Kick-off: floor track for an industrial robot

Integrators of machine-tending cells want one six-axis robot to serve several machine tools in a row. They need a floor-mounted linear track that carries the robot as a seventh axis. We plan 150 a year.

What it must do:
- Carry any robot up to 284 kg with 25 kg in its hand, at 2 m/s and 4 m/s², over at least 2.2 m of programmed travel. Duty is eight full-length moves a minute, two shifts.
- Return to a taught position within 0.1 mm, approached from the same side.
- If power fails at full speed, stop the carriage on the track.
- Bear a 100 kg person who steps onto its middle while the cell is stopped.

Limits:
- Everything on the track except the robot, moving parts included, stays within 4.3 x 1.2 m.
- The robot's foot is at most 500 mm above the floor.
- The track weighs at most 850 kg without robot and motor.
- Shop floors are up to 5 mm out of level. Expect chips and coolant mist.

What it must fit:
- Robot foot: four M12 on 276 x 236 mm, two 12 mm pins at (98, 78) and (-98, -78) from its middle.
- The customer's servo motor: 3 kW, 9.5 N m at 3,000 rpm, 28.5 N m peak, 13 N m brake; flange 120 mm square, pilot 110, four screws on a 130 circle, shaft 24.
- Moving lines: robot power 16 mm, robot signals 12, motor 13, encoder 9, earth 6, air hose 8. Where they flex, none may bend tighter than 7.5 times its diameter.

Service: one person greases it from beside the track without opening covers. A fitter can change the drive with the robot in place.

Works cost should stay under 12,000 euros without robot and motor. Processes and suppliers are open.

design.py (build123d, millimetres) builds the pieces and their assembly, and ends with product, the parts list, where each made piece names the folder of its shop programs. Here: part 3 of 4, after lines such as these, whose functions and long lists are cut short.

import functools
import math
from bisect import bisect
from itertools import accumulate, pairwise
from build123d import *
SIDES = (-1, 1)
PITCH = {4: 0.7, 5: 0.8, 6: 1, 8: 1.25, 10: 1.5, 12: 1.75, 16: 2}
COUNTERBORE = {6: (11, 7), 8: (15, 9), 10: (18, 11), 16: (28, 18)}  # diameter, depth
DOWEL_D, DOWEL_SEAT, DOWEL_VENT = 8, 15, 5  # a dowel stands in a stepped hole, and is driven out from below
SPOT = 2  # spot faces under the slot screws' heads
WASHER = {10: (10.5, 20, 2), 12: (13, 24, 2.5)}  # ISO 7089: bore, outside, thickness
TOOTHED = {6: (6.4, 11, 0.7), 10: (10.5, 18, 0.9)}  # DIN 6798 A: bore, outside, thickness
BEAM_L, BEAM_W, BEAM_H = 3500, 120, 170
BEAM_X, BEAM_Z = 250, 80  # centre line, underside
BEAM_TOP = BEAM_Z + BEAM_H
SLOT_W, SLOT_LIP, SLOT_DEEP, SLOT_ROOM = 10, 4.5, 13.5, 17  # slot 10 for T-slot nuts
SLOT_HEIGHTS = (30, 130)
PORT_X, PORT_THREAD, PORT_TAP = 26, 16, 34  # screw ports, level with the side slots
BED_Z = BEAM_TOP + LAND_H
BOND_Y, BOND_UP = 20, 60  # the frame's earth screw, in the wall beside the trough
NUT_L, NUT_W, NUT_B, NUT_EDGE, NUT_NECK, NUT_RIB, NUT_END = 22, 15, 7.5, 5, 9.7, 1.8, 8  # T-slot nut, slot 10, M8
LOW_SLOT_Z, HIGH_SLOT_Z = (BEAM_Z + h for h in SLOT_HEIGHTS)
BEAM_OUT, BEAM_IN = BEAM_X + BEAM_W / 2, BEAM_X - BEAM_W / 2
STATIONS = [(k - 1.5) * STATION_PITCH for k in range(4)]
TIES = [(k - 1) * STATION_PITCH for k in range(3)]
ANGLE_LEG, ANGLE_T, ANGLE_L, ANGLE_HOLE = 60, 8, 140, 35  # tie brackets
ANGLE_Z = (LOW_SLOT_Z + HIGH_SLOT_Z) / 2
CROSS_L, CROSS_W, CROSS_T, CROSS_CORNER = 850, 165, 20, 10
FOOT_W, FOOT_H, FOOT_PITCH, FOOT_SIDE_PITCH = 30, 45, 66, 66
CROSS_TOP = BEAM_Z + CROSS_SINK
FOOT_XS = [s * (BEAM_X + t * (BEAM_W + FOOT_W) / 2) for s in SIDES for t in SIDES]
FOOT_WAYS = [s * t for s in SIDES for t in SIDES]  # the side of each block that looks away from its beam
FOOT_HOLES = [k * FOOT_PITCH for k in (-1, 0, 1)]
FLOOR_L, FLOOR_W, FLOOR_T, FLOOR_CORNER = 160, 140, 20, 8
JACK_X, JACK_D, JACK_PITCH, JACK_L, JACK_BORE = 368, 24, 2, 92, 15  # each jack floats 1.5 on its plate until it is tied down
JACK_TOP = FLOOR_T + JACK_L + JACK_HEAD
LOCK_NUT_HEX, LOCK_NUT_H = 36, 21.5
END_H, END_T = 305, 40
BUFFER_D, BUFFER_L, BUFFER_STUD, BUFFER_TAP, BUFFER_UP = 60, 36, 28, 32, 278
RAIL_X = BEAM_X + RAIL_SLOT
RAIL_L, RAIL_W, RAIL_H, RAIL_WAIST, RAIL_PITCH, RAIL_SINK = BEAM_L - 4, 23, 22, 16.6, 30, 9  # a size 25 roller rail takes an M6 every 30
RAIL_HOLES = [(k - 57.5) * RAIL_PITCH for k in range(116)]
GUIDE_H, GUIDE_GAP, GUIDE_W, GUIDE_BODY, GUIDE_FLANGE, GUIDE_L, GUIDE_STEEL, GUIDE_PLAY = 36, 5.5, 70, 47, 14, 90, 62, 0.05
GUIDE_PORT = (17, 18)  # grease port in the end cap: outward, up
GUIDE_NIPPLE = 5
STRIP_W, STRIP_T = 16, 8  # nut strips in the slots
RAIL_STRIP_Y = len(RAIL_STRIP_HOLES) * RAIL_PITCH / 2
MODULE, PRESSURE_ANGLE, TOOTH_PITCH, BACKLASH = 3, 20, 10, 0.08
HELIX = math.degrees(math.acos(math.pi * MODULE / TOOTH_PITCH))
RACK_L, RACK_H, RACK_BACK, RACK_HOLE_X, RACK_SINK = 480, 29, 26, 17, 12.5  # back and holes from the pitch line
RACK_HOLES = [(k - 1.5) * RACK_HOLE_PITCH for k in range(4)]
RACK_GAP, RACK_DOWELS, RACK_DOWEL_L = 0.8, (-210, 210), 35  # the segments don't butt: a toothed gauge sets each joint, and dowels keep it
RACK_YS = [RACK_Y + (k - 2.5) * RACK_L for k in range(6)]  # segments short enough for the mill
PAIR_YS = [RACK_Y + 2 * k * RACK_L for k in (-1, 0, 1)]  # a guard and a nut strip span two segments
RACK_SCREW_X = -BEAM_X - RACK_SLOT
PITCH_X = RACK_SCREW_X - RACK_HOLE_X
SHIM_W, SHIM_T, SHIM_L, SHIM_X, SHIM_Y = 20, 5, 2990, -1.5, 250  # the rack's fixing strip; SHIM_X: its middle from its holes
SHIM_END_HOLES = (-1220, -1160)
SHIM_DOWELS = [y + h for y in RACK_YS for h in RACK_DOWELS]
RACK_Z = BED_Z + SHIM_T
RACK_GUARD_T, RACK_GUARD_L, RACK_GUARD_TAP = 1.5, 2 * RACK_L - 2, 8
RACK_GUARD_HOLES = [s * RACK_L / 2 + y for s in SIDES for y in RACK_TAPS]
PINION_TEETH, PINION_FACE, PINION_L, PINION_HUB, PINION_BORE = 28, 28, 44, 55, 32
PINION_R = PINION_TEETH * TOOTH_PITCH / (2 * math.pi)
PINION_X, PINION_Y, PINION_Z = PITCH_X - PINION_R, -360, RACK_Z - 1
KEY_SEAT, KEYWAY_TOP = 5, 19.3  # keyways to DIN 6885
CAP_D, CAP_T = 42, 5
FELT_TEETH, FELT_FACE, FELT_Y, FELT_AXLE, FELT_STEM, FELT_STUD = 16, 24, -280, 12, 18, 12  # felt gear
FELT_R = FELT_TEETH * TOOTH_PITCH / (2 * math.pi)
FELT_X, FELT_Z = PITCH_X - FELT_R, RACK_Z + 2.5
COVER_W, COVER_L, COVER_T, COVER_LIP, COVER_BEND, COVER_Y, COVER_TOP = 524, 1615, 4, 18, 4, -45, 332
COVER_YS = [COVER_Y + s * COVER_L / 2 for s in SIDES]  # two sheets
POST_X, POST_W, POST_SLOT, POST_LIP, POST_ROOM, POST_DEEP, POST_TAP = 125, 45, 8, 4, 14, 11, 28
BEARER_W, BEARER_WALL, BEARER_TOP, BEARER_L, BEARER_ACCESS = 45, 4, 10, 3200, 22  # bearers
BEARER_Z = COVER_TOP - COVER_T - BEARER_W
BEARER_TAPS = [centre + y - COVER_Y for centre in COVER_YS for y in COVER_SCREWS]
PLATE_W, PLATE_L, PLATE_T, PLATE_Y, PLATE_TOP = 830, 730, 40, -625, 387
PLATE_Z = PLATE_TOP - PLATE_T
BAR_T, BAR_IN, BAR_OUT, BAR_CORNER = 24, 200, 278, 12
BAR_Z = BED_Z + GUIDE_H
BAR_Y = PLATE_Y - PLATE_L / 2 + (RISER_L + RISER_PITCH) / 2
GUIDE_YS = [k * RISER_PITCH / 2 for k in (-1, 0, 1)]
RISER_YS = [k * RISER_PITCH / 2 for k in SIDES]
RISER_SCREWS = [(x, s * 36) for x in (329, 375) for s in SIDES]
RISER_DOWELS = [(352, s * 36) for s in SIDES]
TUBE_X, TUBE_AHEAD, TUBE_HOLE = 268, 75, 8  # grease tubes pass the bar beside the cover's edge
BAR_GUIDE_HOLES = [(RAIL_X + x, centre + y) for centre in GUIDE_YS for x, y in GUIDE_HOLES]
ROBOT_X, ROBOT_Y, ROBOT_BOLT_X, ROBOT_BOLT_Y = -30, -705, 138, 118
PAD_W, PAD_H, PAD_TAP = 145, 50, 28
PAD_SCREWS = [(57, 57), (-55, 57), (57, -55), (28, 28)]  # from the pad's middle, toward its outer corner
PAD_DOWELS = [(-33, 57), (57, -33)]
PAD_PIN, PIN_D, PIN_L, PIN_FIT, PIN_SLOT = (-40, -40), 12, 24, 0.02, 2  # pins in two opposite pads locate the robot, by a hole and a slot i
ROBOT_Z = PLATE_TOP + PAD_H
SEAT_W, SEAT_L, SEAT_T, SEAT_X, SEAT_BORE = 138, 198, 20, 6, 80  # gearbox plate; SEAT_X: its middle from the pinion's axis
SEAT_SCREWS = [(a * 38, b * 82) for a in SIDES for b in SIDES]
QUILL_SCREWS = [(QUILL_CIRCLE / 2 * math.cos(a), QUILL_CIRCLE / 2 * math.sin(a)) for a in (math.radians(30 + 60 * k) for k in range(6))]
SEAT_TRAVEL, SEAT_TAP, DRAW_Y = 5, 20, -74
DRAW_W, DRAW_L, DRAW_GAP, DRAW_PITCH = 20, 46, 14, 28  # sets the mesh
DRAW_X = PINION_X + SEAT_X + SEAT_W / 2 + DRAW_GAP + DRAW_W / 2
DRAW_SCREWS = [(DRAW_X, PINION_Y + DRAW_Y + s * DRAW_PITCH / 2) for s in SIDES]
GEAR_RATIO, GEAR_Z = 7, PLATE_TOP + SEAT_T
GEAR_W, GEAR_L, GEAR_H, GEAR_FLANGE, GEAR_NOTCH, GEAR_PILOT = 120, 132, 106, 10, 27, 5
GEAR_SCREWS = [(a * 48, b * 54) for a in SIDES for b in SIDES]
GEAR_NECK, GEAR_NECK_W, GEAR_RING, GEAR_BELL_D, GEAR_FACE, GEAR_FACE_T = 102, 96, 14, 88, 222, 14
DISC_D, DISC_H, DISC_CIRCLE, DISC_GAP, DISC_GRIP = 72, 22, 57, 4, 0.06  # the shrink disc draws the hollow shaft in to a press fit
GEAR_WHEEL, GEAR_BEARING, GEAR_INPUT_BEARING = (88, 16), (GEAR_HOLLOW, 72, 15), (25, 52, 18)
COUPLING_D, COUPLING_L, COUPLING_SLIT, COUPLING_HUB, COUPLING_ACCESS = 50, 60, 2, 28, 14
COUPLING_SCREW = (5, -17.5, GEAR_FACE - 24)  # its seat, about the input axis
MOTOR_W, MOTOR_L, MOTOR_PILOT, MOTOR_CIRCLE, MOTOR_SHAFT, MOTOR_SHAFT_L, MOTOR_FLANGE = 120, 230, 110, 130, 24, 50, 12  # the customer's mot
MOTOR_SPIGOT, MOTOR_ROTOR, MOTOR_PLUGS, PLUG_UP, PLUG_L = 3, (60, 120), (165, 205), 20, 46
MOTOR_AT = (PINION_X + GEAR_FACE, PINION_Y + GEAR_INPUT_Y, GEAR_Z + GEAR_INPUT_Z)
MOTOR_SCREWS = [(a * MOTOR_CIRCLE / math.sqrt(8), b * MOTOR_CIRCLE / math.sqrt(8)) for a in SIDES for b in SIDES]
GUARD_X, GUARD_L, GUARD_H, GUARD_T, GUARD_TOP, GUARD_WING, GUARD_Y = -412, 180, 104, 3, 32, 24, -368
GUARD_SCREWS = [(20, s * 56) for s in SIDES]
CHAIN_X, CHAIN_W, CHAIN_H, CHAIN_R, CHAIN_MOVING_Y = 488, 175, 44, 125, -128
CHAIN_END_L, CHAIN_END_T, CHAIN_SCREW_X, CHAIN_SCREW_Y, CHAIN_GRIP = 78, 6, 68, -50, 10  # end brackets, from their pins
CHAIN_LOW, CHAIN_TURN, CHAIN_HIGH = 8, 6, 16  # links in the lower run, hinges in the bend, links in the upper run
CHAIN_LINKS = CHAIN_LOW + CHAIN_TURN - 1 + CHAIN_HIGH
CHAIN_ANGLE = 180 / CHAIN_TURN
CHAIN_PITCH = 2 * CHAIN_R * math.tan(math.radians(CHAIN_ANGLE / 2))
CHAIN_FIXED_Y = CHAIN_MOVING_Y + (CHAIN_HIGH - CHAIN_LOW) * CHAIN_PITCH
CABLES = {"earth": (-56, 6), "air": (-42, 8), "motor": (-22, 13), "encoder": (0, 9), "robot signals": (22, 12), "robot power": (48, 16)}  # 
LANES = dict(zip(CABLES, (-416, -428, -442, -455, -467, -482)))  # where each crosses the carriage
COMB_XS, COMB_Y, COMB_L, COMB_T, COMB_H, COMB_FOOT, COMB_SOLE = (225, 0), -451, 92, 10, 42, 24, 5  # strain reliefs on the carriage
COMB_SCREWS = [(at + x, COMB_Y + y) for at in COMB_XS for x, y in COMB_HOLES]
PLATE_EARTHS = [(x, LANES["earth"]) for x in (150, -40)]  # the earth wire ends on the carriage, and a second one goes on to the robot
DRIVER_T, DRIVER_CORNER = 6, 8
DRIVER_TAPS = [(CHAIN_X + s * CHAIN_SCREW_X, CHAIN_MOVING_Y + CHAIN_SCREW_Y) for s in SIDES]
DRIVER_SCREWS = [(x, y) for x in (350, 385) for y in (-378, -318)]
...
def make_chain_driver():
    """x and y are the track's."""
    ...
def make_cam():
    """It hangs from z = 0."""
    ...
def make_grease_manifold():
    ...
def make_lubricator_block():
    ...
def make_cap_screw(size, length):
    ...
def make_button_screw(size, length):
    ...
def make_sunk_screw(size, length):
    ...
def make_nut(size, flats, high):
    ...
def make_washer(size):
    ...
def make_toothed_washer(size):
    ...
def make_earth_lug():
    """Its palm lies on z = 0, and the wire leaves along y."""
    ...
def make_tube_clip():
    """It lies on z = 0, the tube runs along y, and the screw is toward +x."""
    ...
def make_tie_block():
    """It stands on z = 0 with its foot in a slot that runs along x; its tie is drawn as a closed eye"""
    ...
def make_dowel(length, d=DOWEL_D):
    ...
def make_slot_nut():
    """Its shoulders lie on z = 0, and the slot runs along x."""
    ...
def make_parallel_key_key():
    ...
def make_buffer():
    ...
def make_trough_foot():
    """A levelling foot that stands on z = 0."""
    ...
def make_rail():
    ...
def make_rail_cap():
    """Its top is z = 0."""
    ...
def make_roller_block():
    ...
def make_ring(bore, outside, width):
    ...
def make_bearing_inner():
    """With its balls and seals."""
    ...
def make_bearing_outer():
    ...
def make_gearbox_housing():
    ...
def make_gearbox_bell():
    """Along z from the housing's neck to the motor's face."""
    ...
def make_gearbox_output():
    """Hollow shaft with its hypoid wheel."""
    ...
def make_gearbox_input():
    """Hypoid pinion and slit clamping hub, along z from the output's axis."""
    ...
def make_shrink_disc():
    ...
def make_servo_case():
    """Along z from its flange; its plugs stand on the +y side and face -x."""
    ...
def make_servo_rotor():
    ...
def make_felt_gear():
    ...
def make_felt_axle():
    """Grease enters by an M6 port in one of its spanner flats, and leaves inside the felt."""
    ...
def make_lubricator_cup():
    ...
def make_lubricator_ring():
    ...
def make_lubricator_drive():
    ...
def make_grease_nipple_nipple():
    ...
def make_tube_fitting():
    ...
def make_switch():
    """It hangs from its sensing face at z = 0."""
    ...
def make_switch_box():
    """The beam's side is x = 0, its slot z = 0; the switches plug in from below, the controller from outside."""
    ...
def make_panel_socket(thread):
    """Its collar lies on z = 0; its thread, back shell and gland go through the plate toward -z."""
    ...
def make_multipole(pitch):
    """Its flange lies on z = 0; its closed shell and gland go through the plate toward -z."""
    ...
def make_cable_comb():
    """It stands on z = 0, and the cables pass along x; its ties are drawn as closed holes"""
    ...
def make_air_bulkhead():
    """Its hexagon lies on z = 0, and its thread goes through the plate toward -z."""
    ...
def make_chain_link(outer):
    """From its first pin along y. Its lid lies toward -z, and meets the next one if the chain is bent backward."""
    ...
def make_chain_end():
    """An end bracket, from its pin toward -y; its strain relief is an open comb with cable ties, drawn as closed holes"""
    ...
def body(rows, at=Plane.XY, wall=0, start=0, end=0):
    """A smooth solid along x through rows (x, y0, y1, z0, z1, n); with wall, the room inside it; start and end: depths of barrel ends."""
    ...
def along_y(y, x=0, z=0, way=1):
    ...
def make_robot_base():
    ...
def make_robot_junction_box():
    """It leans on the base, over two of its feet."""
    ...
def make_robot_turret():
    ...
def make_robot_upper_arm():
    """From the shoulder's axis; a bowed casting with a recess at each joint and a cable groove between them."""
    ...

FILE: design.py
def make_robot_forearm():
    """From the elbow's axis, along x."""
    level = Plane.XY.offset(FOREARM_UP)
    with BuildPart() as p:
        add(body(FOREARM_ROWS, level))
        with Locations(along_y(ELBOW_FACE)):
            add(turned([(0, 0), (88, 0), (92, 4), (92, 30), (80, 62), (70, A3_SEAT - ELBOW_FACE), (0, A3_SEAT - ELBOW_FACE)]))
        add(body(HOOD_ROWS, end=HOOD_ROWS[-1][4] / 5))
        with Locations(along_y(HOOD_BOSS[3], *HOOD_BOSS[:2])):
            Cylinder(HOOD_BOSS[2] / 2, HOOD_BOSS[2], align=LOW)
        with Locations((FOREARM_PAD[0], 0, FOREARM_UP)):
            add(slab(*FOREARM_PAD[1:], FOREARM_BOSS_H, 6))
        with Locations((FOREARM_BOSS[0], 0, FOREARM_UP)):
            Cylinder(FOREARM_BOSS[1] / 2, FOREARM_BOSS_H, align=LOW)
        with Locations(along_y(ELBOW_FACE, way=-1)):
            Cylinder(ARM_ROWS[-1][0] - UPPER_ARM + 5, BASE_R, align=LOW, mode=Mode.SUBTRACT)
        with Locations(facing((0, 0, FOREARM_UP), (1, 0, 0))):
            add(turned([(0, COLLAR[0][0]), *[(r, x) for x, r in COLLAR], (0, COLLAR[-1][0])]))
        add(body([(FOREARM_ROWS[0][0] + 2 * ROBOT_WALL, *FOREARM_ROWS[0][1:]), *FOREARM_ROWS[1:-1]], level, wall=2 * ROBOT_WALL), mode=Mode.SUBTRACT)
        with Locations(along_y(ELBOW_FACE)):
            Cylinder(SMALL_REDUCER[0], SMALL_REDUCER[2], align=LOW, mode=Mode.SUBTRACT)
        with Locations(along_y(A3_SEAT, 0, -MOTOR_DROP)):
            Hole(MOTOR_PIN + RUN, A3_SEAT - ELBOW_FACE)
    return p.part


def make_robot_fork():
    """Along x, from the wrist's centre."""
    with BuildPart() as p:
        add(body([(x - FOREARM, *rest) for x, *rest in FORK_ROWS], end=FORK_ROWS[-1][4]))
        with BuildSketch():
            RectangleRounded(4 * WRIST_R, 2 * FORK_GAP, 12)
        extrude(amount=BASE_R, both=True, mode=Mode.SUBTRACT)
        with Locations(along_y(0)):
            Hole(WRIST_PIN + GUIDE_PLAY, FORK_GAP + 20)
    return p.part

def make_robot_wrist():
    with BuildPart() as p:
        with Locations(along_y(0)):
            Cylinder(WRIST_R, 2 * (FORK_GAP - RUN))
            Cylinder(WRIST_PIN, 2 * (FORK_GAP + 18))
        with Locations(facing((0, 0, 0), (1, 0, 0))):
            add(turned([(0, 0), (FORK_GAP - 2, 0), (FORK_GAP - 2, FLANGE_OUT - 26), (FORK_GAP - 6, FLANGE_OUT - 12), (0, FLANGE_OUT - 12)]))
        with Locations(facing((FLANGE_OUT - 12, 0, 0), (1, 0, 0))):
            Hole(WRIST_PIN + GUIDE_PLAY, 30)
    return p.part


def make_robot_flange():
    """ISO 9409-1-40-4-M6, its face on z = 0."""
    with BuildPart() as p:
        Cylinder(TOOL_D / 2, 12 - RUN, align=HIGH)
        Cylinder(WRIST_PIN, 40, align=HIGH)
        Hole(25 / 2, 6)
        with PolarLocations(40 / 2, 4, 45):
            Hole(6 / 2, 9)
    return p.part


def make_robot_motor(width, length):
    """A servo motor with brake and encoder, along z from its flange."""
    with BuildPart() as p:
        add(slab(width, width, length, width / 6))
        with Locations((0, 0, length)):
            Cylinder(width / 6, 9, align=LOW)
        with Locations(*[(a * width / 2, b * width / 2, 10) for a in SIDES for b in SIDES]):
            Cylinder(width / 6, 0.8 * length, align=LOW, mode=Mode.SUBTRACT)
        Cylinder(width / 4 + RUN, length - 20, align=LOW, mode=Mode.SUBTRACT)
    return p.part


def make_robot_rotor(width, length, shaft):
    """Its shaft ends at the reducer's input gear."""
    return turned([(0, -shaft), (MOTOR_PIN, -shaft), (MOTOR_PIN, 2), (width / 4, 2), (width / 4, length - 22), (0, length - 22)])


def make_reducer_case(case, output, length):
    """Down from z = 0, where its main bearing and seal sit."""
    return turned([(output + GUIDE_PLAY, 0), (case, 0), (case, -length), (output + GUIDE_PLAY, -length)])


def make_reducer_output(case, output, length):
    return turned([(MOTOR_PIN + GUIDE_PLAY, RUN), (output, RUN), (output, RUN - length), (MOTOR_PIN + GUIDE_PLAY, RUN - length)])


# ---------------------------------------------------------------- where things go

UP, DOWN = (0, 0, 1), (0, 0, -1)
BEAMS = [Location((s * BEAM_X, 0, BEAM_Z), (0, 0, 90 - 90 * s)) for s in SIDES]
ENDS = [Location((s * BEAM_X, e * BEAM_L / 2, BEAM_Z), (0, 0, 90 - 90 * e)) for e in SIDES for s in SIDES]
BARS = [Location((0, BAR_Y, BAR_Z), (0, 0, 90 - 90 * s)) for s in SIDES]
JACKS = [(s * JACK_X, y) for y in STATIONS for s in SIDES]
POSTS = [(s * POST_X, y) for y in STATIONS for s in SIDES]
PADS = [Location((x, y, PLATE_TOP), (0, 0, turn)) for x, y, turn in pad_centres()]
GEARBOX = Pos(PINION_X, PINION_Y, GEAR_Z)
GEAR_INPUT = Pos(PINION_X, *MOTOR_AT[1:]) * Plane.YZ.location
MOTOR = Pos(*MOTOR_AT) * Plane.YZ.location
PANEL = Pos(CHAIN_X, PANEL_Y, TROUGH_FLOOR)
POT = facing((POT_X + POT_BLOCK_W / 2, POT_Y, PLATE_TOP + POT_UP), (1, 0, 0))
ROBOT = Pos(ROBOT_X, ROBOT_Y, ROBOT_Z)
SHOULDER = ROBOT * Pos(SHOULDER_X, 0, SHOULDER_Z)
ELBOW = SHOULDER * Location((0, 0, UPPER_ARM), (0, FOREARM_TILT, 0))
WRIST = ELBOW * Pos(FOREARM, 0, FOREARM_UP)
TOOL = WRIST * facing((FLANGE_OUT, 0, 0), (1, 0, 0))
ROBOT_MOTORS = [ROBOT * Pos(0, 0, A1_SEAT), SHOULDER * along_y(A2_SEAT, 0, -MOTOR_DROP), ELBOW * along_y(A3_SEAT, 0, -MOTOR_DROP)]
ROBOT_REDUCERS = [ROBOT * Pos(0, 0, BASE_H), SHOULDER * along_y(SHOULDER_FACE, way=-1), ELBOW * along_y(ELBOW_FACE, way=-1)]
WRIST_MOTORS = [ELBOW * facing((FOREARM_ROWS[0][0], k * WRIST_MOTOR_PITCH, FOREARM_UP), (-1, 0, 0)) for k in (-1, 0, 1)]

# Slots in use, as (x of the beam's face, y, z, the way that the face looks)
FOOT_SLOTS = [(s * BEAM_X + way * BEAM_W / 2, y + k * FOOT_SIDE_PITCH / 2, LOW_SLOT_Z, way) for way in SIDES for y in STATIONS for s in SIDES for k in SIDES]
TIE_SLOTS = [(-way * BEAM_IN, y + k * (BEAM_W / 2 + ANGLE_HOLE), z, way) for way in SIDES for y in TIES for k in SIDES for z in (LOW_SLOT_Z, HIGH_SLOT_Z)]
ARM_SLOTS = [(BEAM_OUT, y + k * ARM_PITCH / 2, LOW_SLOT_Z, 1) for y in ARM_YS for k in SIDES]
SWITCH_SLOTS = [(BEAM_OUT, y + k * HOLDER_PITCH / 2, HIGH_SLOT_Z, 1) for y in SWITCH_YS for k in SIDES]
HUB_SLOTS = [(BEAM_OUT, HUB_Y + k * HUB_PITCH / 2, HIGH_SLOT_Z, 1) for k in SIDES]
KEEPER_SLOTS = [(BEAM_OUT, y, HIGH_SLOT_Z, 1) for y in KEEPER_YS]
BEAM_SLOTS = FOOT_SLOTS + TIE_SLOTS + ARM_SLOTS + SWITCH_SLOTS + HUB_SLOTS
TIE_FACES = [Plane((s * (BEAM_IN - ANGLE_HOLE), y + way * BEAM_W / 2, z), (1, 0, 0), (0, way, 0)).location for y in TIES for way in SIDES for s in SIDES for z in (LOW_SLOT_Z, HIGH_SLOT_Z)]
TIE_CORNERS = [Plane((s * BEAM_IN, y + way * BEAM_W / 2, ANGLE_Z), (-s, 0, 0), (0, 0, -s * way)).location for y in TIES for way in SIDES for s in SIDES]


def on_slots(slots, out):
    """Places that stand so far out from the slots' faces."""
    return [Plane((x + way * out, y, z), (0, 1, 0), (way, 0, 0)).location for x, y, z, way in slots]


def on_panel(at, out):
    return PANEL * Plane((at[0], -out, at[1]), (1, 0, 0), (0, -1, 0)).location


STUDS = [on_panel(EARTH_AT, 0), on_panel(BOND_AT, -PANEL_T) * Rot(180, 0, 0)]  # their nuts stand behind the plate, and in front of it
EARTH_POINTS = [BEAMS[1] * Plane((BEAM_W / 2, BOND_Y, BOND_UP), DOWN, (1, 0, 0)).location, *(Location((*at, PLATE_TOP), (0, 0, 90 * way)) for at, way in zip(PLATE_EARTHS, SIDES))]
LUGS = [*(place * Pos(0, 0, -LUG_OUT) for place in STUDS), *(place * Pos(0, 0, TOOTHED[6][2]) for place in EARTH_POINTS)]
FITTINGS = [*(along_y(y - MANIFOLD_W / 2, x, PLATE_TOP + FITTING_UP, -1) for x, y in NIPPLES), along_y(POT_Y + POT_BLOCK_L / 2, POT_X + POT_PORT, PLATE_TOP + POT_UP)]


def chain_angles(track):
    """The bend at each link's first pin: the chain rolls on by one link for two pitches of travel."""
    first = CHAIN_LOW + track / (2 * CHAIN_PITCH)
    return [CHAIN_ANGLE * max(0, min(1, i + 1 - first, first + CHAIN_TURN - i)) for i in range(CHAIN_LINKS)]


def chain_places(angles):
    places = [Pos(CHAIN_X, CHAIN_FIXED_Y - CHAIN_PITCH, CHAIN_BOTTOM)]
    for angle in angles:
        places.append(places[-1] * Location((0, CHAIN_PITCH, 0), (angle, 0, 0)))
    return places[1:]


DRAWN_ANGLES = chain_angles(0)
LINKS = chain_places(DRAWN_ANGLES)
HINGES = [i for i in range(CHAIN_LINKS) if any(chain_angles(y)[i] for y in (*TRAVEL, *range(0, int(TRAVEL[1]), CHAIN_R)))]


def mesh_turn(y, r, middle):
    """The turn at which a gear at y meshes with the rack, given the height of its middle."""
    gap = RACK_YS[0] - RACK_L / 2 + TOOTH_PITCH * round((y - RACK_YS[0] + RACK_L / 2) / TOOTH_PITCH)
    return math.degrees((gap - y - (middle - RACK_Z - RACK_H / 2) * math.tan(math.radians(HELIX))) / r)


PINION = Location((PINION_X, PINION_Y, PINION_Z), (0, 0, mesh_turn(PINION_Y, PINION_R, PINION_Z + PINION_FACE / 2)))
FELT = Location((FELT_X, FELT_Y, FELT_Z), (0, 0, mesh_turn(FELT_Y, FELT_R, FELT_Z + FELT_FACE / 2)))
FELT_FITTING = Pos(FELT.position) * facing(FELT_PORT, (1, 0, 0))


def copies(name, count=1, first=1):
    return [f"{name}-{k}" for k in range(first, first + count)]


def each(*names):
    """All copies of these pieces."""
    return [c for name in names for c in copies(name, COUNTS.get(name, 1))]


def put(what, way=UP, travel=120, **more):
    return {"put": each(what) if isinstance(what, str) else what, "from": list(way), "travel": travel, **more}


def point(place):
    return [round(v, 3) for v in place.position]


def pointing(place, axis="z"):
    return [round(v, 6) for v in getattr(Plane(place), axis + "_dir")]


def thread(male, size, start, end, pitch=None):
    return {"male": male, "d": size, "pitch": pitch or PITCH[size], "from": list(start), "to": list(end)}


def made(name, material, finish, **more):
    return {name: {"folder": name.lower().replace(" ", "_"), "material": material, "finish": finish, **more}}


def unit(name, material, finish, **parts):
    """The parts of one bought unit, each with its grams."""
    return {part.replace("_", " "): {"bought": name, "material": material, "finish": finish, "grams": grams} for part, grams in parts.items()}


def link_body(i):
    """The links before the first hinge that the stroke bends lie still; those after the last one stay straight."""
    return "frame" if i < HINGES[0] else f"chain {min(i, HINGES[-1]) + 1}"


def link_copy(i):
    return f"Chain {('outer', 'inner')[i % 2]} link-{i // 2 + 1}"


def chain_pose(track):
    """The track and the chain's hinges, with the carriage about so far along; the upper run leans down from the bend to its bracket."""
    angles = chain_angles(track)
    top = max(i for i in HINGES if angles[i])
    last, straight = chain_places(angles)[top].position, (CHAIN_LINKS - top) * CHAIN_PITCH
    lean = math.asin((last.Z - CHAIN_TOP) / straight)
    angles[top] += math.degrees(lean)
    return {"track": last.Y - straight * math.cos(lean) - CHAIN_MOVING_Y, **{link_body(i): angles[i] - DRAWN_ANGLES[i] for i in HINGES}}


def program(axes, *stations):
    """The controller's moves from station to station, as set points at each tick; a station is (seconds, the axes' values)."""
    before = [0] * len(axes)
    for seconds, after in stations:
        ticks = round(seconds / TICK)
        for k in range(1, ticks + 1):
            pose = {axis: a + (b - a) * (1 - math.cos(math.pi * k / ticks)) / 2 for axis, a, b in zip(axes, before, after)}
            yield {"move": {joint: round(value, 4) for joint, value in (pose | chain_pose(pose["track"])).items()}, "seconds": TICK, "steady": True}
        before = after


def route(body, points):
    return [[body, list(at), list(way)] for at, way in points]


def from_socket(at, back):
    return [((CHAIN_X + at[0], PANEL_Y + back, TROUGH_FLOOR + at[1]), (0, 1, 0))]


def at_lug(k, way=1):
    """The end of a lug's barrel, and the way out of it (or into it)."""
    return point(LUGS[k] * Pos(0, LUG_L, LUG_BARREL[0] / 2)), [way * v for v in pointing(LUGS[k], "y")]


def from_stud(k, way):
    """Out of a stud's lug, and round to run along y."""
    ((x, y, z), out), bend = at_lug(k), 4 * CABLES["earth"][1]
    return [((x, y, z), out), ((x, y + way * bend, z + out[2] * bend), (0, way, 0))]


def to_plug(name, end, way):
    """Along the cable's lane, up, and into a plug that it enters along y."""
    lane, bend = LANES[name], 3 * CABLES[name][1] + 6
    return [((min(end[0] + bend + 170, COMB_XS[0] - COMB_T), lane, CHAIN_TOP), (-1, 0, 0)), ((end[0] + bend, lane, end[2]), (-1, 0, 0)), ((end[0], lane + way * bend, end[2]), (0, way, 0)), (end, (0, way, 0))]


def chain_cable(name, finish, start, end):
    """From the connector plate through the chain, and through the first comb on the carriage."""
    (x, d), lane, slant = CABLES[name], LANES[name], math.sqrt(0.5)
    turn = CHAIN_MOVING_Y - CHAIN_END_L - 3 * CHAIN_GRIP - x / 4
    corner = CHAIN_X + x - 0.7 * (turn - lane)
    fixed = [*start, ((CHAIN_X + x, CHAIN_FIXED_Y - CHAIN_END_L - CHAIN_GRIP, CHAIN_BOTTOM), (0, 1, 0))]
    carried = [((CHAIN_X + x, CHAIN_MOVING_Y, CHAIN_TOP), (0, -1, 0)), ((CHAIN_X + x, turn + CHAIN_GRIP, CHAIN_TOP), (0, -1, 0)), (((CHAIN_X + x + corner) / 2, (turn + lane) / 2, CHAIN_TOP), (-slant, -slant, 0)),
               ((corner - 60, lane, CHAIN_TOP), (-1, 0, 0)), ((COMB_XS[0] - COMB_T / 2, lane, CHAIN_TOP), (-1, 0, 0)), *end]
    links = [[link_body(i), point(LINKS[i] * Pos(x, CHAIN_PITCH / 2)), pointing(LINKS[i], "y")] for i in range(HINGES[0] - 1, HINGES[-1] + 1)]
    return {"d": d, "finish": finish, "through": [*route("frame", fixed), *links, *route("carriage", carried)]}


def earth_wire(body, points):
    return {"d": CABLES["earth"][1], "finish": "green rubber", "through": route(body, points)}


def frame_earth():
    """From the connector plate's second stud, round the trough's end, to the beam."""
    start, end = from_stud(1, -1), at_lug(2, -1)
    (x, y, z), (beam_x, beam_y, beam_z) = start[-1][0], end[0]
    bend = (y - beam_y) / 2
    return earth_wire("frame", [*start, ((x - bend, y - bend, z), (-1, 0, 0)), ((beam_x + bend, y - bend, beam_z), (-1, 0, 0)), end])


def tube(k, points):
    """It starts in a fitting's mouth."""
    return {"d": CLIP_D, "finish": "white plastic", "through": route("carriage", [(point(FITTINGS[k] * Pos(0, 0, FITTING_L)), pointing(FITTINGS[k])), *points])}


def grease_tube(k):
    """From a port of the manifold, down through the plate, along under it, and down through the bar to a roller block."""
    (x, y), (side, centre, way), hole, bend, near = TUBE_DROPS[k], TUBES[k], TUBE_HOLE_YS[k], TUBE_BEND, (0, -1, 0)
    lane = [((x, y, PLATE_TOP), DOWN), ((x, y, TUBE_Z + bend), DOWN), ((x, y - bend, TUBE_Z), near), ((x, y - 4 * bend, CLIP_Z), near), ((x, TUBE_TURNS[k], CLIP_Z), near)]
    across = [((x - 2 * bend, hole, CLIP_Z), (-1, 0, 0)), ((bend - TUBE_X, hole, CLIP_Z), (-1, 0, 0))] if side < 0 else [((TUBE_X, hole + bend, CLIP_Z), near)]
    port = (side * (RAIL_X + GUIDE_PORT[0]), BAR_Y + side * (centre + way * (GUIDE_L / 2 + GUIDE_NIPPLE)), BED_Z + GUIDE_PORT[1])
    return tube(k, [*lane, *across, ((side * TUBE_X, hole, CLIP_Z - bend), DOWN), ((side * TUBE_X, hole, BAR_Z + 2), DOWN), (port, (0, -side * way, 0))])


def felt_tube():
    """From the lubricator, round the plate's far edge, and along under it, over the cover, to the fitting in the felt gear's axle."""
    x, y, bend = POT_X + POT_PORT, FELT_Y + 2 * TUBE_BEND, TUBE_BEND
    return tube(-1, [((x, y, PLATE_TOP + POT_UP - bend), DOWN), ((x, y, TUBE_Z + bend), DOWN), ((x, y - bend, TUBE_Z), (0, -1, 0)), ((x - bend, FELT_Y, TUBE_Z), (-1, 0, 0)),
                     ((0, FELT_Y, CLIP_Z), (-1, 0, 0)), ((-COVER_W / 2, FELT_Y, CLIP_Z), (-1, 0, 0)), (point(FELT_FITTING * Pos(0, 0, FITTING_L)), (-1, 0, 0))])


def switch_lead(y, port, layer):
    """From a switch, under the holders, through the tie blocks, and up into the distribution box; layer: -1 or 1, its place in the ties."""
    way, x, low = 1 if y < HUB_Y else -1, BEAM_OUT + KEEPER_OUT, BEAM_Z + 73 + 3 * layer
    ties = [(x, at, HIGH_SLOT_Z + layer * LEAD_D / 2) for at in KEEPER_YS if min(y, HUB_Y) < at < max(y, HUB_Y)]
    dips = [(x, at + way * 30, low) for at in SWITCH_YS if min(y, HUB_Y) <= at <= max(y, HUB_Y)] + [(x, at - way * 30, low) for at in SWITCH_YS if min(y, HUB_Y) < at < max(y, HUB_Y)]
    run = [*sorted(ties + dips, key=lambda at: way * at[1]), (x, HUB_Y + port - way * 24, low)]
    return {"d": LEAD_D, "finish": "yellow rubber", "through": route("frame", [((SWITCH_X, y, BAR_Z - CAM_H - SWITCH_GAP - SWITCH_L), DOWN), *[(at, (0, way, 0)) for at in run],
                                                                               ((BEAM_OUT + HUB_W / 2, HUB_Y + port, HIGH_SLOT_Z - HUB_H / 2 - HUB_PLUG), UP)])}


if __name__ == "__main__":
    beam, tie, tie_bracket, cross_plate, foot_block, floor_plate = make_beam(), make_tie(), make_tie_bracket(), make_cross_plate(), make_foot_block(), make_floor_plate()
    levelling_screw, end_plate, buffer, rail, block, slot_nut = make_levelling_screw(), make_end_plate(), make_buffer(), make_rail(), make_roller_block(), make_slot_nut()
    rail_strip, rack_nut_strip, rack, rack_guard, post, bearer = make_rail_nut_strip(), make_rack_nut_strip(), make_rack(), make_rack_guard(), make_post(), make_bearer()
    trough_bracket, holder, switch, bar, riser, pad = make_trough_bracket(), make_switch_holder(), make_switch(), make_block_bar(), make_riser(), make_robot_pad()
    washer, large_washer, nipple, fitting, lug, comb = make_washer(10), make_washer(12), make_grease_nipple_nipple(), make_tube_fitting(), make_earth_lug(), make_cable_comb()
    long_dowel, pad_dowel, rack_dowel, robot_pin = make_dowel(80), make_dowel(40), make_dowel(RACK_DOWEL_L), make_dowel(PIN_L, PIN_D)
    output_bearing, input_bearing = make_ring(*GEAR_BEARING), make_ring(*GEAR_INPUT_BEARING)
    big_motor, small_motor, short_rotor = make_robot_motor(*BIG_MOTOR), make_robot_motor(*SMALL_MOTOR), make_robot_rotor(*BIG_MOTOR, A2_SEAT - SHOULDER_FACE - BIG_REDUCER[2])
    big_case, big_output = make_reducer_case(*BIG_REDUCER), make_reducer_output(*BIG_REDUCER)
    cover, chain_end, outer_link, inner_link = make_tread_cover(), make_chain_end(), make_chain_link(True), make_chain_link(False)
    tube_clip, tie_block, toothed_washer, rail_cap = make_tube_clip(), make_tie_block(), make_toothed_washer(6), make_rail_cap()
    cap, button, sunk = make_cap_screw, make_button_screw, make_sunk_screw
    under_lips = BEAM_TOP - SLOT_LIP
    (motor_at, motor_thread, motor_nut), (encoder_at, encoder_thread, encoder_nut) = SOCKETS.values()
    (signal_at, signal_pitch), (power_at, power_pitch) = MULTIPOLES.values()

    assembly = Compound(children=[
        BEAMS[0] * make_drive_beam(),  # Drive beam-1
        BEAMS[1] * beam,  # Beam-1
        *[Pos(0, y, CROSS_TOP - CROSS_T) * cross_plate for y in STATIONS],  # Cross plate
        *[Pos(x, y, 0) * floor_plate for x, y in JACKS],  # Floor plate
        *[Pos(x, y, FLOOR_T) * levelling_screw for x, y in JACKS],  # Levelling screw
        *[Pos(x, y, CROSS_TOP) * make_nut(JACK_D, LOCK_NUT_HEX, LOCK_NUT_H) for x, y in JACKS],  # Lock nut
        *[Pos(x, y, JACK_TOP) * large_washer for x, y in JACKS],  # Tie-down washer
        *[Pos(x, y, JACK_TOP + WASHER[12][2]) * cap(12, 120) for x, y in JACKS],  # Tie-down screw
        *[Location((x, y, BEAM_Z), (0, 0, 90 - 90 * way)) * foot_block for y in STATIONS for x, way in zip(FOOT_XS, FOOT_WAYS)],  # Foot block
        *[Pos(x, y + k, BEAM_Z + FOOT_H - COUNTERBORE[10][1]) * cap(10, 50) for y in STATIONS for x in FOOT_XS for k in FOOT_HOLES],  # Foot screw
        *[place * cap(8, 40) for place in on_slots(FOOT_SLOTS, FOOT_W - SPOT)],  # Foot slot screw
        *[place * slot_nut for place in on_slots(BEAM_SLOTS, -SLOT_LIP)],  # Beam slot nut
        *[Location((0, y, BEAM_Z), (0, 0, 90)) * tie for y in TIES],  # Tie
        *[place * tie_bracket for place in TIE_CORNERS],  # Tie bracket
        *[place * Pos(0, 0, -SLOT_LIP) * slot_nut for place in TIE_FACES],  # Tie slot nut
        *[place * Pos(0, 0, ANGLE_T) * cap(8, 20) for place in TIE_FACES],  # Tie screw
        *[place * cap(8, 20) for place in on_slots(TIE_SLOTS, ANGLE_T)],  # Tie bracket screw
        *[place * end_plate for place in ENDS],  # End plate
        *[place * along_y(END_T - COUNTERBORE[16][1], s * PORT_X, h) * cap(16, 50) for place in ENDS for s in SIDES for h in SLOT_HEIGHTS],  # End screw
        *[place * along_y(0, 0, BUFFER_UP, -1) * buffer for place in ENDS],  # Buffer
        *[Pos(s * RAIL_X, 0, BED_Z) * rail for s in SIDES],  # Rail
        *[Pos(s * RAIL_X, e * RAIL_STRIP_Y, under_lips - STRIP_T) * rail_strip for e in SIDES for s in SIDES],  # Rail nut strip
        *[Pos(s * RAIL_X, y, BED_Z + RAIL_H - RAIL_SINK) * cap(6, 25) for s in SIDES for y in RAIL_HOLES],  # Rail screw
        *[Pos(s * RAIL_X, y, BED_Z + RAIL_H) * rail_cap for s in SIDES for y in RAIL_HOLES],  # Rail cap
        Pos(RACK_SCREW_X, SHIM_Y, BED_Z) * make_rack_strip(),  # Rack strip-1
        *[Location((RACK_SCREW_X, y, under_lips), (0, 0, 90)) * slot_nut for y in SHIM_END_HOLES],  # Strip slot nut
        *[Pos(RACK_SCREW_X, y, RACK_Z) * cap(8, 16) for y in SHIM_END_HOLES],  # Strip screw
        *[Pos(RACK_SCREW_X, y, under_lips - STRIP_T) * rack_nut_strip for y in PAIR_YS],  # Rack nut strip
        *[Pos(PITCH_X, y, RACK_Z) * rack for y in RACK_YS],  # Rack
        *[Pos(RACK_SCREW_X, y + k, RACK_Z + RACK_H - RACK_SINK) * cap(8, 35) for y in RACK_YS for k in RACK_HOLES],  # Rack screw
        *[Pos(RACK_SCREW_X, y, RACK_Z + RACK_H - RUN - RACK_DOWEL_L) * rack_dowel for y in SHIM_DOWELS],  # Rack dowel
        *[Pos(PITCH_X, y, RACK_Z + RACK_H) * rack_guard for y in PAIR_YS],  # Rack guard
        *[Pos(RACK_SCREW_X, y + k, RACK_Z + RACK_H + RACK_GUARD_T) * button(4, 8) for y in PAIR_YS for k in RACK_GUARD_HOLES],  # Rack guard screw
        *[Pos(x, y, CROSS_TOP) * post for x, y in POSTS],  # Post
        *[facing((x, y, CROSS_TOP - CROSS_T), DOWN) * cap(12, 40) for x, y in POSTS],  # Post screw
        *[Pos(s * POST_X, COVER_Y, BEARER_Z) * bearer for s in SIDES],  # Bearer
        *[Pos(x, y, BEARER_Z + BEARER_WALL) * cap(12, 25) for x, y in POSTS],  # Bearer screw
        *[Pos(0, y, COVER_TOP) * cover for y in COVER_YS],  # Tread cover
        *[Pos(s * POST_X, COVER_Y + y, COVER_TOP) * sunk(6, 16) for y in BEARER_TAPS for s in SIDES],  # Cover screw
        *[Pos(BEAM_OUT, y, TROUGH_Z) * trough_bracket for y in ARM_YS],  # Trough bracket
        *[place * cap(8, 20) for place in on_slots(ARM_SLOTS, ARM_T)],  # Trough bracket screw
        *[Pos(PROP_X, y, 0) * make_trough_foot() for y in ARM_YS],  # Trough foot
        *[Pos(PROP_X, y, TROUGH_Z) * make_nut(PROP_D, 18, PROP_NUT_H) for y in ARM_YS],  # Trough foot nut
        Pos(CHAIN_X, TROUGH_Y, TROUGH_Z) * make_trough(),  # Trough-1
        *[Pos(CHAIN_X + s * ARM_SCREW_X, y, TROUGH_FLOOR) * sunk(5, 10) for y in ARM_YS[1:] for s in SIDES],  # Trough screw
        *[Pos(CHAIN_X + s * ARM_SCREW_X, ARM_YS[0], TROUGH_FLOOR + PANEL_T) * button(5, 12) for s in SIDES],  # Connector plate screw
        PANEL * make_connector_plate(),  # Connector plate-1
        on_panel(motor_at, 0) * make_panel_socket(motor_thread),  # Motor connector-1
        on_panel(encoder_at, 0) * make_panel_socket(encoder_thread),  # Encoder connector-1
        on_panel(signal_at, 0) * make_multipole(signal_pitch),  # Robot signal connector-1
        on_panel(power_at, 0) * make_multipole(power_pitch),  # Robot power connector-1
        *[on_panel(at, MULTI_FLANGE) * button(4, 8) for at in MULTI_SCREWS],  # Connector screw
        on_panel(motor_at, -PANEL_T - SOCKET_NUT_H) * make_nut(motor_thread, motor_nut, SOCKET_NUT_H),  # Motor connector nut-1
        on_panel(encoder_at, -PANEL_T - SOCKET_NUT_H) * make_nut(encoder_thread, encoder_nut, SOCKET_NUT_H),  # Encoder connector nut-1
        on_panel(AIR_AT, 0) * make_air_bulkhead(),  # Air bulkhead-1
        on_panel(AIR_AT, -PANEL_T - AIR_NUT_H) * make_nut(AIR_D, AIR_HEX, AIR_NUT_H),  # Bulkhead nut-1
        *[place * cap(6, 20) for place in STUDS],  # Earth stud

        *[place * Pos(0, 0, -face - TOOTHED[6][2]) * toothed_washer for place in STUDS for face in (PANEL_T, LUG_OUT)],  # Toothed washer
        *[place * Pos(0, 0, -face - TOOTHED[6][2] - M6_NUT_H) * make_nut(6, 10, M6_NUT_H) for place in STUDS for face in (PANEL_T, LUG_OUT)],  # Earth nut
        *[place * lug for place in LUGS],  # Earth lug
        *[place * toothed_washer for place in EARTH_POINTS],  # Earth washer
        *[place * Pos(0, 0, TOOTHED[6][2] + LUG_T) * cap(6, 12) for place in EARTH_POINTS],  # Earth screw
        *[Pos(CHAIN_X, y, z) * chain_end for y, z in ((CHAIN_FIXED_Y, CHAIN_BOTTOM), (CHAIN_MOVING_Y, CHAIN_TOP))],  # Chain end
        *[place * outer_link for place in LINKS[0::2]],  # Chain outer link
        *[place * inner_link for place in LINKS[1::2]],  # Chain inner link
        *[Pos(CHAIN_X + s * CHAIN_SCREW_X, CHAIN_FIXED_Y + CHAIN_SCREW_Y, TROUGH_FLOOR + CHAIN_END_T) * button(6, 16) for s in SIDES],  # Fixed end screw
        *[Pos(CHAIN_X + s * CHAIN_SCREW_X, CHAIN_FIXED_Y + CHAIN_SCREW_Y, TROUGH_Z - M6_NUT_H) * make_nut(6, 10, M6_NUT_H) for s in SIDES],  # Fixed end nut
        *[Pos(BEAM_OUT, y, HIGH_SLOT_Z) * holder for y in SWITCH_YS],  # Switch holder
        *[place * cap(8, 40) for place in on_slots(SWITCH_SLOTS, HOLDER_W - SPOT)],  # Holder screw
        *[Pos(SWITCH_X, y, BAR_Z - CAM_H - SWITCH_GAP) * switch for y in SWITCH_YS],  # Proximity switch
        *[Pos(SWITCH_X, y, HIGH_SLOT_Z + HOLDER_H / 2) * make_nut(SWITCH_D, 18, 6) for y in SWITCH_YS],  # Switch nut
        Pos(BEAM_OUT, HUB_Y, HIGH_SLOT_Z) * make_switch_box(),  # Switch box-1
        *[place * cap(8, 30) for place in on_slots(HUB_SLOTS, HUB_W)],  # Switch box screw
        *[place * tie_block for place in on_slots(KEEPER_SLOTS, 0)],  # Tie block

        *[place * Pos(RAIL_X, y, -GUIDE_H) * block for place in BARS for y in GUIDE_YS],  # Roller block
        *[place * bar for place in BARS],  # Block bar
        *[place * Pos(x, y, BAR_T - COUNTERBORE[8][1]) * cap(8, 25) for place in BARS for x, y in BAR_GUIDE_HOLES],  # Block screw
        *[place * Pos(0, y, BAR_T) * riser for place in BARS for y in RISER_YS],  # Riser
        Pos(0, PLATE_Y, PLATE_Z) * make_carriage_plate(),  # Carriage plate-1
        *[Plane((*at, PLATE_Z), (*way, 0), DOWN).location * tube_clip for at, way in CLIPS],  # Tube clip
        *[facing((x, y, PLATE_Z - 2 * CLIP_T), DOWN) * button(4, 10) for x, y in CLIP_SCREWS],  # Clip screw
        *[Pos(x, y, PLATE_TOP - COUNTERBORE[10][1]) * cap(10, 85) for x, y in on_risers(RISER_SCREWS)],  # Riser screw
        *[Pos(x, y, BAR_Z + BAR_T - DOWEL_SEAT) * long_dowel for x, y in on_risers(RISER_DOWELS)],  # Riser dowel
        *[place * pad for place in PADS],  # Robot pad
        *[Pos(x, y, ROBOT_Z - COUNTERBORE[10][1]) * cap(10, 60) for x, y in on_pads(PAD_SCREWS)],  # Pad screw
        *[Pos(x, y, PLATE_TOP - DOWEL_SEAT) * pad_dowel for x, y in on_pads(PAD_DOWELS)],  # Pad dowel
        *[place * Pos(*PAD_PIN, PAD_H - DOWEL_SEAT) * robot_pin for place in PADS[::2]],  # Locating pin
        Pos(SWITCH_X, BAR_Y + CAM_Y, BAR_Z) * make_cam(),  # Cam-1
        *[facing((SWITCH_X, BAR_Y + y, BAR_Z - CAM_H + COUNTERBORE[6][1]), DOWN) * cap(6, 16) for y in CAM_SCREWS],  # Cam screw
        Pos(PINION_X, PINION_Y, PLATE_TOP) * make_gearbox_plate(),  # Gearbox plate-1
        GEARBOX * make_bearing_quill(),  # Bearing quill-1
        *[GEARBOX * Pos(x, y, -COUNTERBORE[6][1]) * cap(6, 12) for x, y in QUILL_SCREWS],  # Quill screw
        *[GEARBOX * Pos(x, y, 0) * washer for x, y in SEAT_SCREWS],  # Gearbox plate washer
        *[GEARBOX * Pos(x, y, WASHER[10][2]) * cap(10, 40) for x, y in SEAT_SCREWS],  # Gearbox plate screw
        Pos(DRAW_X, PINION_Y + DRAW_Y, PLATE_TOP) * make_draw_block(),  # Draw block-1
        *[Pos(x, y, GEAR_Z - COUNTERBORE[6][1]) * cap(6, 25) for x, y in DRAW_SCREWS],  # Draw block screw
        facing((DRAW_X + DRAW_W / 2, PINION_Y + DRAW_Y, PLATE_TOP + SEAT_T / 2), (1, 0, 0)) * cap(8, 50),  # Draw screw-1
        facing((DRAW_X - DRAW_W / 2 - DRAW_GAP, PINION_Y + DRAW_Y, PLATE_TOP + SEAT_T / 2), (1, 0, 0)) * make_nut(8, 13, M8_NUT_H),  # Draw nut-1
        GEARBOX * make_gearbox_housing(),  # Gearbox housing-1
        GEAR_INPUT * Pos(0, 0, GEAR_NECK) * make_gearbox_bell(),  # Gearbox bell-1
        *[GEARBOX * Pos(0, 0, z) * output_bearing for z in (2 * GEAR_FLANGE - GEAR_BEARING[2], GEAR_H - 2 * GEAR_FLANGE)],  # Gearbox output bearing
        *[GEAR_INPUT * Pos(0, 0, z) * input_bearing for z in (GEAR_W / 2, GEAR_NECK - GEAR_INPUT_BEARING[2])],  # Gearbox input bearing
        GEARBOX * make_gearbox_output(),  # Gearbox output-1
        GEAR_INPUT * make_gearbox_input(),  # Gearbox input-1
        GEARBOX * Pos(0, 0, GEAR_H + DISC_GAP) * make_shrink_disc(),  # Shrink disc-1
        *[GEARBOX * Pos(x, y, GEAR_FLANGE) * cap(8, 25) for x, y in GEAR_SCREWS],  # Gearbox screw
        PINION * make_pinion_shaft(),  # Pinion shaft-1
        PINION * Pos(0, 0, PINION_L) * make_bearing_inner(),  # Pinion bearing inner ring-1
        PINION * Pos(0, 0, PINION_L) * make_bearing_outer(),  # Pinion bearing outer ring-1
        PINION * Location((PINION_BORE / 2 - KEY_SEAT, 0, PINION_L / 2), (0, 90, 0)) * make_parallel_key_key(),  # Key-1
        PINION * make_pinion(),  # Pinion-1
        PINION * Pos(0, 0, -CAP_T) * make_end_washer(),  # End washer-1
        PINION * facing((0, 0, -CAP_T), DOWN) * make_toothed_washer(10),  # Pinion lock washer-1
        PINION * facing((0, 0, -CAP_T - TOOTHED[10][2]), DOWN) * cap(10, 25),  # Pinion screw-1
        MOTOR * make_servo_case(),  # Servo motor-1
        MOTOR * make_servo_rotor(),  # Servo rotor-1
        *[MOTOR * Pos(x, y, MOTOR_FLANGE) * cap(8, 25) for x, y in MOTOR_SCREWS],  # Motor screw
        GEAR_INPUT * facing(COUPLING_SCREW, (1, 0, 0)) * cap(6, 16),  # Coupling screw-1
        Pos(FELT.position) * make_felt_axle(),  # Felt gear axle-1
        Pos(FELT_X, FELT_Y, PLATE_Z - M8_NUT_H) * make_nut(8, 13, M8_NUT_H),  # Felt axle nut-1
        FELT_FITTING * fitting,  # Felt axle fitting-1
        FELT * make_felt_gear(),  # Felt gear-1
        Pos(GUARD_X, GUARD_Y, PLATE_Z) * make_pinion_guard(),  # Pinion guard-1
        *[facing((GUARD_X + x, GUARD_Y + y, PLATE_Z - GUARD_T), DOWN) * cap(6, 12) for x, y in GUARD_SCREWS],  # Pinion guard screw
        Pos(0, 0, PLATE_TOP) * make_chain_driver(),  # Chain driver-1
        *[Pos(x, y, PLATE_TOP + DRIVER_T) * cap(8, 20) for x, y in DRIVER_SCREWS],  # Driver screw
        *[Pos(x, y, PLATE_TOP + DRIVER_T + CHAIN_END_T) * button(6, 12) for x, y in DRIVER_TAPS],  # Moving end screw
        *[Pos(x, COMB_Y, PLATE_TOP) * comb for x in COMB_XS],  # Cable comb
        *[Pos(x, y, PLATE_TOP + COMB_SOLE) * button(6, 16) for x, y in COMB_SCREWS],  # Comb screw
        Pos(*MANIFOLD_AT, PLATE_TOP) * make_grease_manifold(),  # Grease manifold-1
        *[Pos(x, y, PLATE_TOP + MANIFOLD_H - COUNTERBORE[6][1]) * cap(6, 35) for x, y in MANIFOLD_FIXINGS],  # Manifold screw
        *[Pos(x, y, PLATE_TOP + MANIFOLD_H) * nipple for x, y in NIPPLES],  # Grease nipple
        *[place * fitting for place in FITTINGS],  # Tube fitting
        Pos(POT_X, POT_Y, PLATE_TOP) * make_lubricator_block(),  # Lubricator block-1
        *[Pos(x, y, PLATE_TOP + POT_BLOCK_H - COUNTERBORE[6][1]) * cap(6, 60) for x, y in POT_SCREWS],  # Lubricator screw
        POT * make_lubricator_cup(),  # Lubricator cup-1
        POT * make_lubricator_ring(),  # Lubricator ring-1
        POT * make_lubricator_drive(),  # Lubricator drive-1

        ROBOT * make_robot_base(),  # Robot base-1
        *[place * Pos(0, 0, PAD_H + BASE_FOOT) * large_washer for place in PADS],  # Robot washer
        *[place * Pos(0, 0, PAD_H + BASE_FOOT + WASHER[12][2]) * cap(12, 40) for place in PADS],  # Robot screw
        ROBOT * make_robot_junction_box(),  # Robot junction box-1
        ROBOT * make_robot_turret(),  # Robot turret-1
        SHOULDER * make_robot_upper_arm(),  # Robot upper arm-1
        ELBOW * make_robot_forearm(),  # Robot forearm-1
        WRIST * make_robot_fork(),  # Robot fork-1
        WRIST * make_robot_wrist(),  # Robot wrist-1
        TOOL * make_robot_flange(),  # Robot flange-1
        *[place * big_motor for place in ROBOT_MOTORS],  # Robot main motor
        *[place * small_motor for place in WRIST_MOTORS],  # Robot wrist motor
        ROBOT_MOTORS[0] * make_robot_rotor(*BIG_MOTOR, 152),  # Robot long rotor-1
        *[place * short_rotor for place in ROBOT_MOTORS[1:]],  # Robot short rotor
        *[place * big_case for place in ROBOT_REDUCERS[:2]],  # Robot reducer case
        *[place * big_output for place in ROBOT_REDUCERS[:2]],  # Robot reducer output
        ROBOT_REDUCERS[2] * make_reducer_case(*SMALL_REDUCER),  # Robot elbow reducer case-1
        ROBOT_REDUCERS[2] * make_reducer_output(*SMALL_REDUCER),  # Robot elbow reducer output-1
    ])

    # Standard parts: what is bought, and how many
    HARDWARE = {
        "Lock nut": ("ISO4032 M24x2", 8), "Tie-down screw": ("ISO4762 M12x120", 8), "Foot screw": ("ISO4762 M10x50", 48), "Foot slot screw": ("ISO4762 M8x40", 32),
        "Tie screw": ("ISO4762 M8x20", 24), "Tie bracket screw": ("ISO4762 M8x20", 24), "End screw": ("ISO4762 M16x50", 16), "Rail screw": ("ISO4762 M6x25", 2 * len(RAIL_HOLES)),
        "Strip screw": ("ISO4762 M8x16", 2), "Rack screw": ("ISO4762 M8x35", 24), "Rack guard screw": ("ISO7380 M4x8", 12), "Post screw": ("ISO4762 M12x40", 8),
        "Bearer screw": ("ISO4762 M12x25", 8), "Cover screw": ("ISO10642 M6x16", 16), "Trough bracket screw": ("ISO4762 M8x20", 6), "Trough foot nut": ("ISO4032 M12", 3), "Trough screw": ("ISO10642 M5x10", 4), "Connector plate screw": ("ISO7380 M5x12", 2),
        "Clip screw": ("ISO7380 M4x10", len(CLIPS)), "Earth stud": ("ISO4762 M6x20", 2), "Earth nut": ("ISO4032 M6", 4), "Fixed end screw": ("ISO7380 M6x16", 2), "Fixed end nut": ("ISO4032 M6", 2),
        "Holder screw": ("ISO4762 M8x40", 8), "Switch nut": ("ISO4035 M12x1", 4), "Switch box screw": ("ISO4762 M8x30", 2), "Block screw": ("ISO4762 M8x25", 24),
        "Riser screw": ("ISO4762 M10x85", 16), "Riser dowel": ("ISO2338 8x80", 8), "Pad screw": ("ISO4762 M10x60", 16), "Pad dowel": ("ISO2338 8x40", 8), "Cam screw": ("ISO4762 M6x16", len(CAM_SCREWS)),
        "Gearbox plate washer": ("ISO7089 M10", 4), "Gearbox plate screw": ("ISO4762 M10x40", 4), "Draw block screw": ("ISO4762 M6x25", 2), "Draw screw": ("ISO4762 M8x50", 1), "Draw nut": ("ISO4032 M8", 1),
        "Gearbox screw": ("ISO4762 M8x25", 4), "Pinion screw": ("ISO4762 M10x25", 1), "Motor screw": ("ISO4762 M8x25", 4), "Coupling screw": ("ISO4762 M6x16", 1), "Pinion guard screw": ("ISO4762 M6x12", 2),
        "Driver screw": ("ISO4762 M8x20", 4), "Moving end screw": ("ISO7380 M6x12", 2), "Manifold screw": ("ISO4762 M6x35", 2), "Lubricator screw": ("ISO4762 M6x60", 2), "Robot screw": ("ISO4762 M12x40", 4),
        "Robot washer": ("ISO7089 M12", 4), "Locating pin": ("ISO2338 12x24", 2), "Tie-down washer": ("ISO7089 M12", 8), "Rack dowel": ("ISO2338 8x35", 12), "Quill screw": ("ISO4762 M6x12", 6),
        "Connector screw": ("ISO7380 M4x8", 8), "Earth screw": ("ISO4762 M6x12", 3), "Comb screw": ("ISO7380 M6x16", 4), "Felt axle nut": ("ISO4032 M8", 1),
    }
    COUNTS = {name: count for name, (_, count) in HARDWARE.items()} | {
        "Cross plate": 4, "Floor plate": 8, "Levelling screw": 8, "Foot block": 16, "Beam slot nut": len(BEAM_SLOTS), "Tie": 3, "Tie bracket": 12, "Tie slot nut": 24, "End plate": 4, "Buffer": 4,
        "Rail": 2, "Rail cap": 2 * len(RAIL_HOLES), "Rail nut strip": 4, "Strip slot nut": 2, "Rack nut strip": 3, "Rack": 6, "Rack guard": 3, "Post": 8, "Bearer": 2, "Tread cover": 2, "Trough bracket": 3, "Trough foot": 3, "Cable comb": 2,
        "Switch holder": 4, "Proximity switch": 4, "Roller block": 6, "Block bar": 2, "Riser": 4, "Robot pad": 4, "Gearbox output bearing": 2, "Gearbox input bearing": 2, "Grease nipple": 6, "Tube fitting": 7,
        "Toothed washer": 4, "Earth washer": 3, "Earth lug": len(LUGS), "Tube clip": len(CLIPS), "Tie block": len(KEEPER_YS), "Chain end": 2, "Chain outer link": len(LINKS[0::2]), "Chain inner link": len(LINKS[1::2]),
        "Robot main motor": 3, "Robot wrist motor": 3, "Robot short rotor": 2, "Robot reducer case": 2, "Robot reducer output": 2,
    }
    ALU, EXTRUDED, STEEL, GALVANISED = "aluminium 6061-T6", "aluminium 6063-T6", "mild steel S235", "galvanised steel DX51D"
    ANODISED, ZINC = "anodised aluminium", "zinc steel"
    GEARBOX_NAME = "low-backlash hypoid gearbox 7:1, hollow shaft 35 with shrink disc, 200 N m"
    MOTOR_NAME = "AC servo motor 400 V 3 kW, 9.5 N m at 3000 rpm, with 24 V brake of 13 N m, absolute encoder and PTC thermal protector"
    ROBOT_NAME = "six-axis industrial robot, 7 kg at 1.4 m, complete with its servo motors and cycloidal reducers"
    CHAIN_NAME = "self-supporting cable chain 175 x 44, pitch 67, bend radius 125, closed outside, with dividers and end brackets"
    FELT_NAME, POT_NAME = "felt lubricating gear, module 3, 16 teeth, left-handed, on its hollow axle", "automatic lubricator 125 ml"
    slot_nut_entry = {"bought": "T-slot nut for profile, slot 10, M8, steel, serrated to earth through the anodising", "material": "mild steel", "finish": ZINC, "grams": 17.7, "threads": [thread(False, 8, (0, 0, NUT_RIB), (0, 0, -NUT_B))]}
    fitting_entry = {"bought": "push-in grease fitting M6, 4 mm tube", "material": "brass", "finish": "nickel", "grams": 6, "threads": [thread(True, 6, (0, 0, -5.5), (0, 0, 0))]}
    toothed_entry = {"bought": "toothed lock washer DIN 6798 A 6.4", "material": "spring steel", "finish": ZINC, "grams": 0.3}
    bearing_parts = unit("sealed deep groove ball bearing 6207-2RS C3, 35 x 72 x 17, 27 kN", "bearing steel", "ground steel", Pinion_bearing_inner_ring=170, Pinion_bearing_outer_ring=120)
    gearbox_parts = {
        **unit(GEARBOX_NAME, "aluminium", "#27388f paint", Gearbox_housing=3400), **unit(GEARBOX_NAME, "aluminium", "aluminium", Gearbox_bell=1500),
        **unit(GEARBOX_NAME, "steel", "ground steel", Gearbox_output=1500, Gearbox_input=1300, Shrink_disc=600, Gearbox_output_bearing=380, Gearbox_input_bearing=220)}
    gearbox_parts["Gearbox bell"]["threads"] = [thread(False, 8, (x, y, GEAR_FACE - GEAR_NECK), (x, y, GEAR_FACE - GEAR_NECK - GEAR_FACE_T)) for x, y in MOTOR_SCREWS]
    gearbox_parts["Gearbox input"]["threads"] = [thread(False, 6, (-COUPLING_SLIT / 2, *COUPLING_SCREW[1:]), (-COUPLING_D / 3, *COUPLING_SCREW[1:]))]
    robot_parts = {
        **unit(ROBOT_NAME, "cast iron", "#e9e9e6 paint", Robot_base=36000, Robot_turret=34000),
        **unit(ROBOT_NAME, "aluminium", "#e9e9e6 paint", Robot_junction_box=7000, Robot_upper_arm=24000, Robot_forearm=18000, Robot_fork=4500, Robot_wrist=2000, Robot_flange=500, Robot_main_motor=5000, Robot_wrist_motor=3000),
        **unit(ROBOT_NAME, "steel", "steel", Robot_long_rotor=1000, Robot_short_rotor=1000, Robot_reducer_case=5500, Robot_reducer_output=5500, Robot_elbow_reducer_case=2500, Robot_elbow_reducer_output=2500)}
    felt_parts = {**unit(FELT_NAME, "steel", ZINC, Felt_gear_axle=150), **unit(FELT_NAME, "felt", "dark grey felt", Felt_gear=20)}
    felt_parts["Felt gear axle"]["threads"] = [thread(True, 8, (0, 0, FELT_TOP), (0, 0, FELT_TOP + FELT_NECK + FELT_STUD)), thread(False, 6, FELT_PORT, (FELT_FLATS / 2 - MANIFOLD_TAP, *FELT_PORT[1:]))]
    pot_parts = {**unit(POT_NAME, "PA6", "#e0a010 plastic", Lubricator_cup=170), **unit(POT_NAME, "PA6", "black plastic", Lubricator_ring=30), **unit(POT_NAME, "PA6", "white plastic", Lubricator_drive=120)}
    pot_parts["Lubricator cup"]["threads"] = [thread(True, POT_THREAD, (0, 0, 0), (0, 0, -POT_STUB), POT_THREAD_PITCH)]
    chain_parts = unit(CHAIN_NAME, "PA6-GF30", "#262626 plastic", Chain_end=130, Chain_outer_link=105, Chain_inner_link=115)
    mm_per_degree = PINION_TEETH * TOOTH_PITCH / 360
    plug_end = [(MOTOR_AT[0] + z, MOTOR_AT[1] - PLUG_L, MOTOR_AT[2] + MOTOR_W / 2 + PLUG_UP) for z in MOTOR_PLUGS]
    box_end = [point(ROBOT * Location(BOX_AT, (0, BOX_TILT, 0)) * Pos(x, BOX_PARTS[0][2] + BOX_PLUG, z)) for x, z, _ in BOX_PLUGS]
    plate_earths = [*copies("Earth washer", 2, 2), *copies("Earth lug", 2, 4), *copies("Earth screw", 2, 2)]
    rail_holes, under_carriage = len(RAIL_HOLES), bisect(RAIL_HOLES, PLATE_Y + PLATE_L / 2 + RAIL_PITCH)
    rolled_aside = {copy: [0, 1000, 0] for copy in each("Roller block", "Block bar", "Block screw", "Cam", "Cam screw", "Riser", "Carriage plate", "Tube clip", "Clip screw", "Riser dowel", "Riser screw",
                                                        "Grease manifold", "Manifold screw", "Grease nipple", "Tube fitting", "Lubricator block", "Lubricator screw", *pot_parts)}

    product = {
        "name": "Floor track for an industrial robot",
        "yearly": 150,
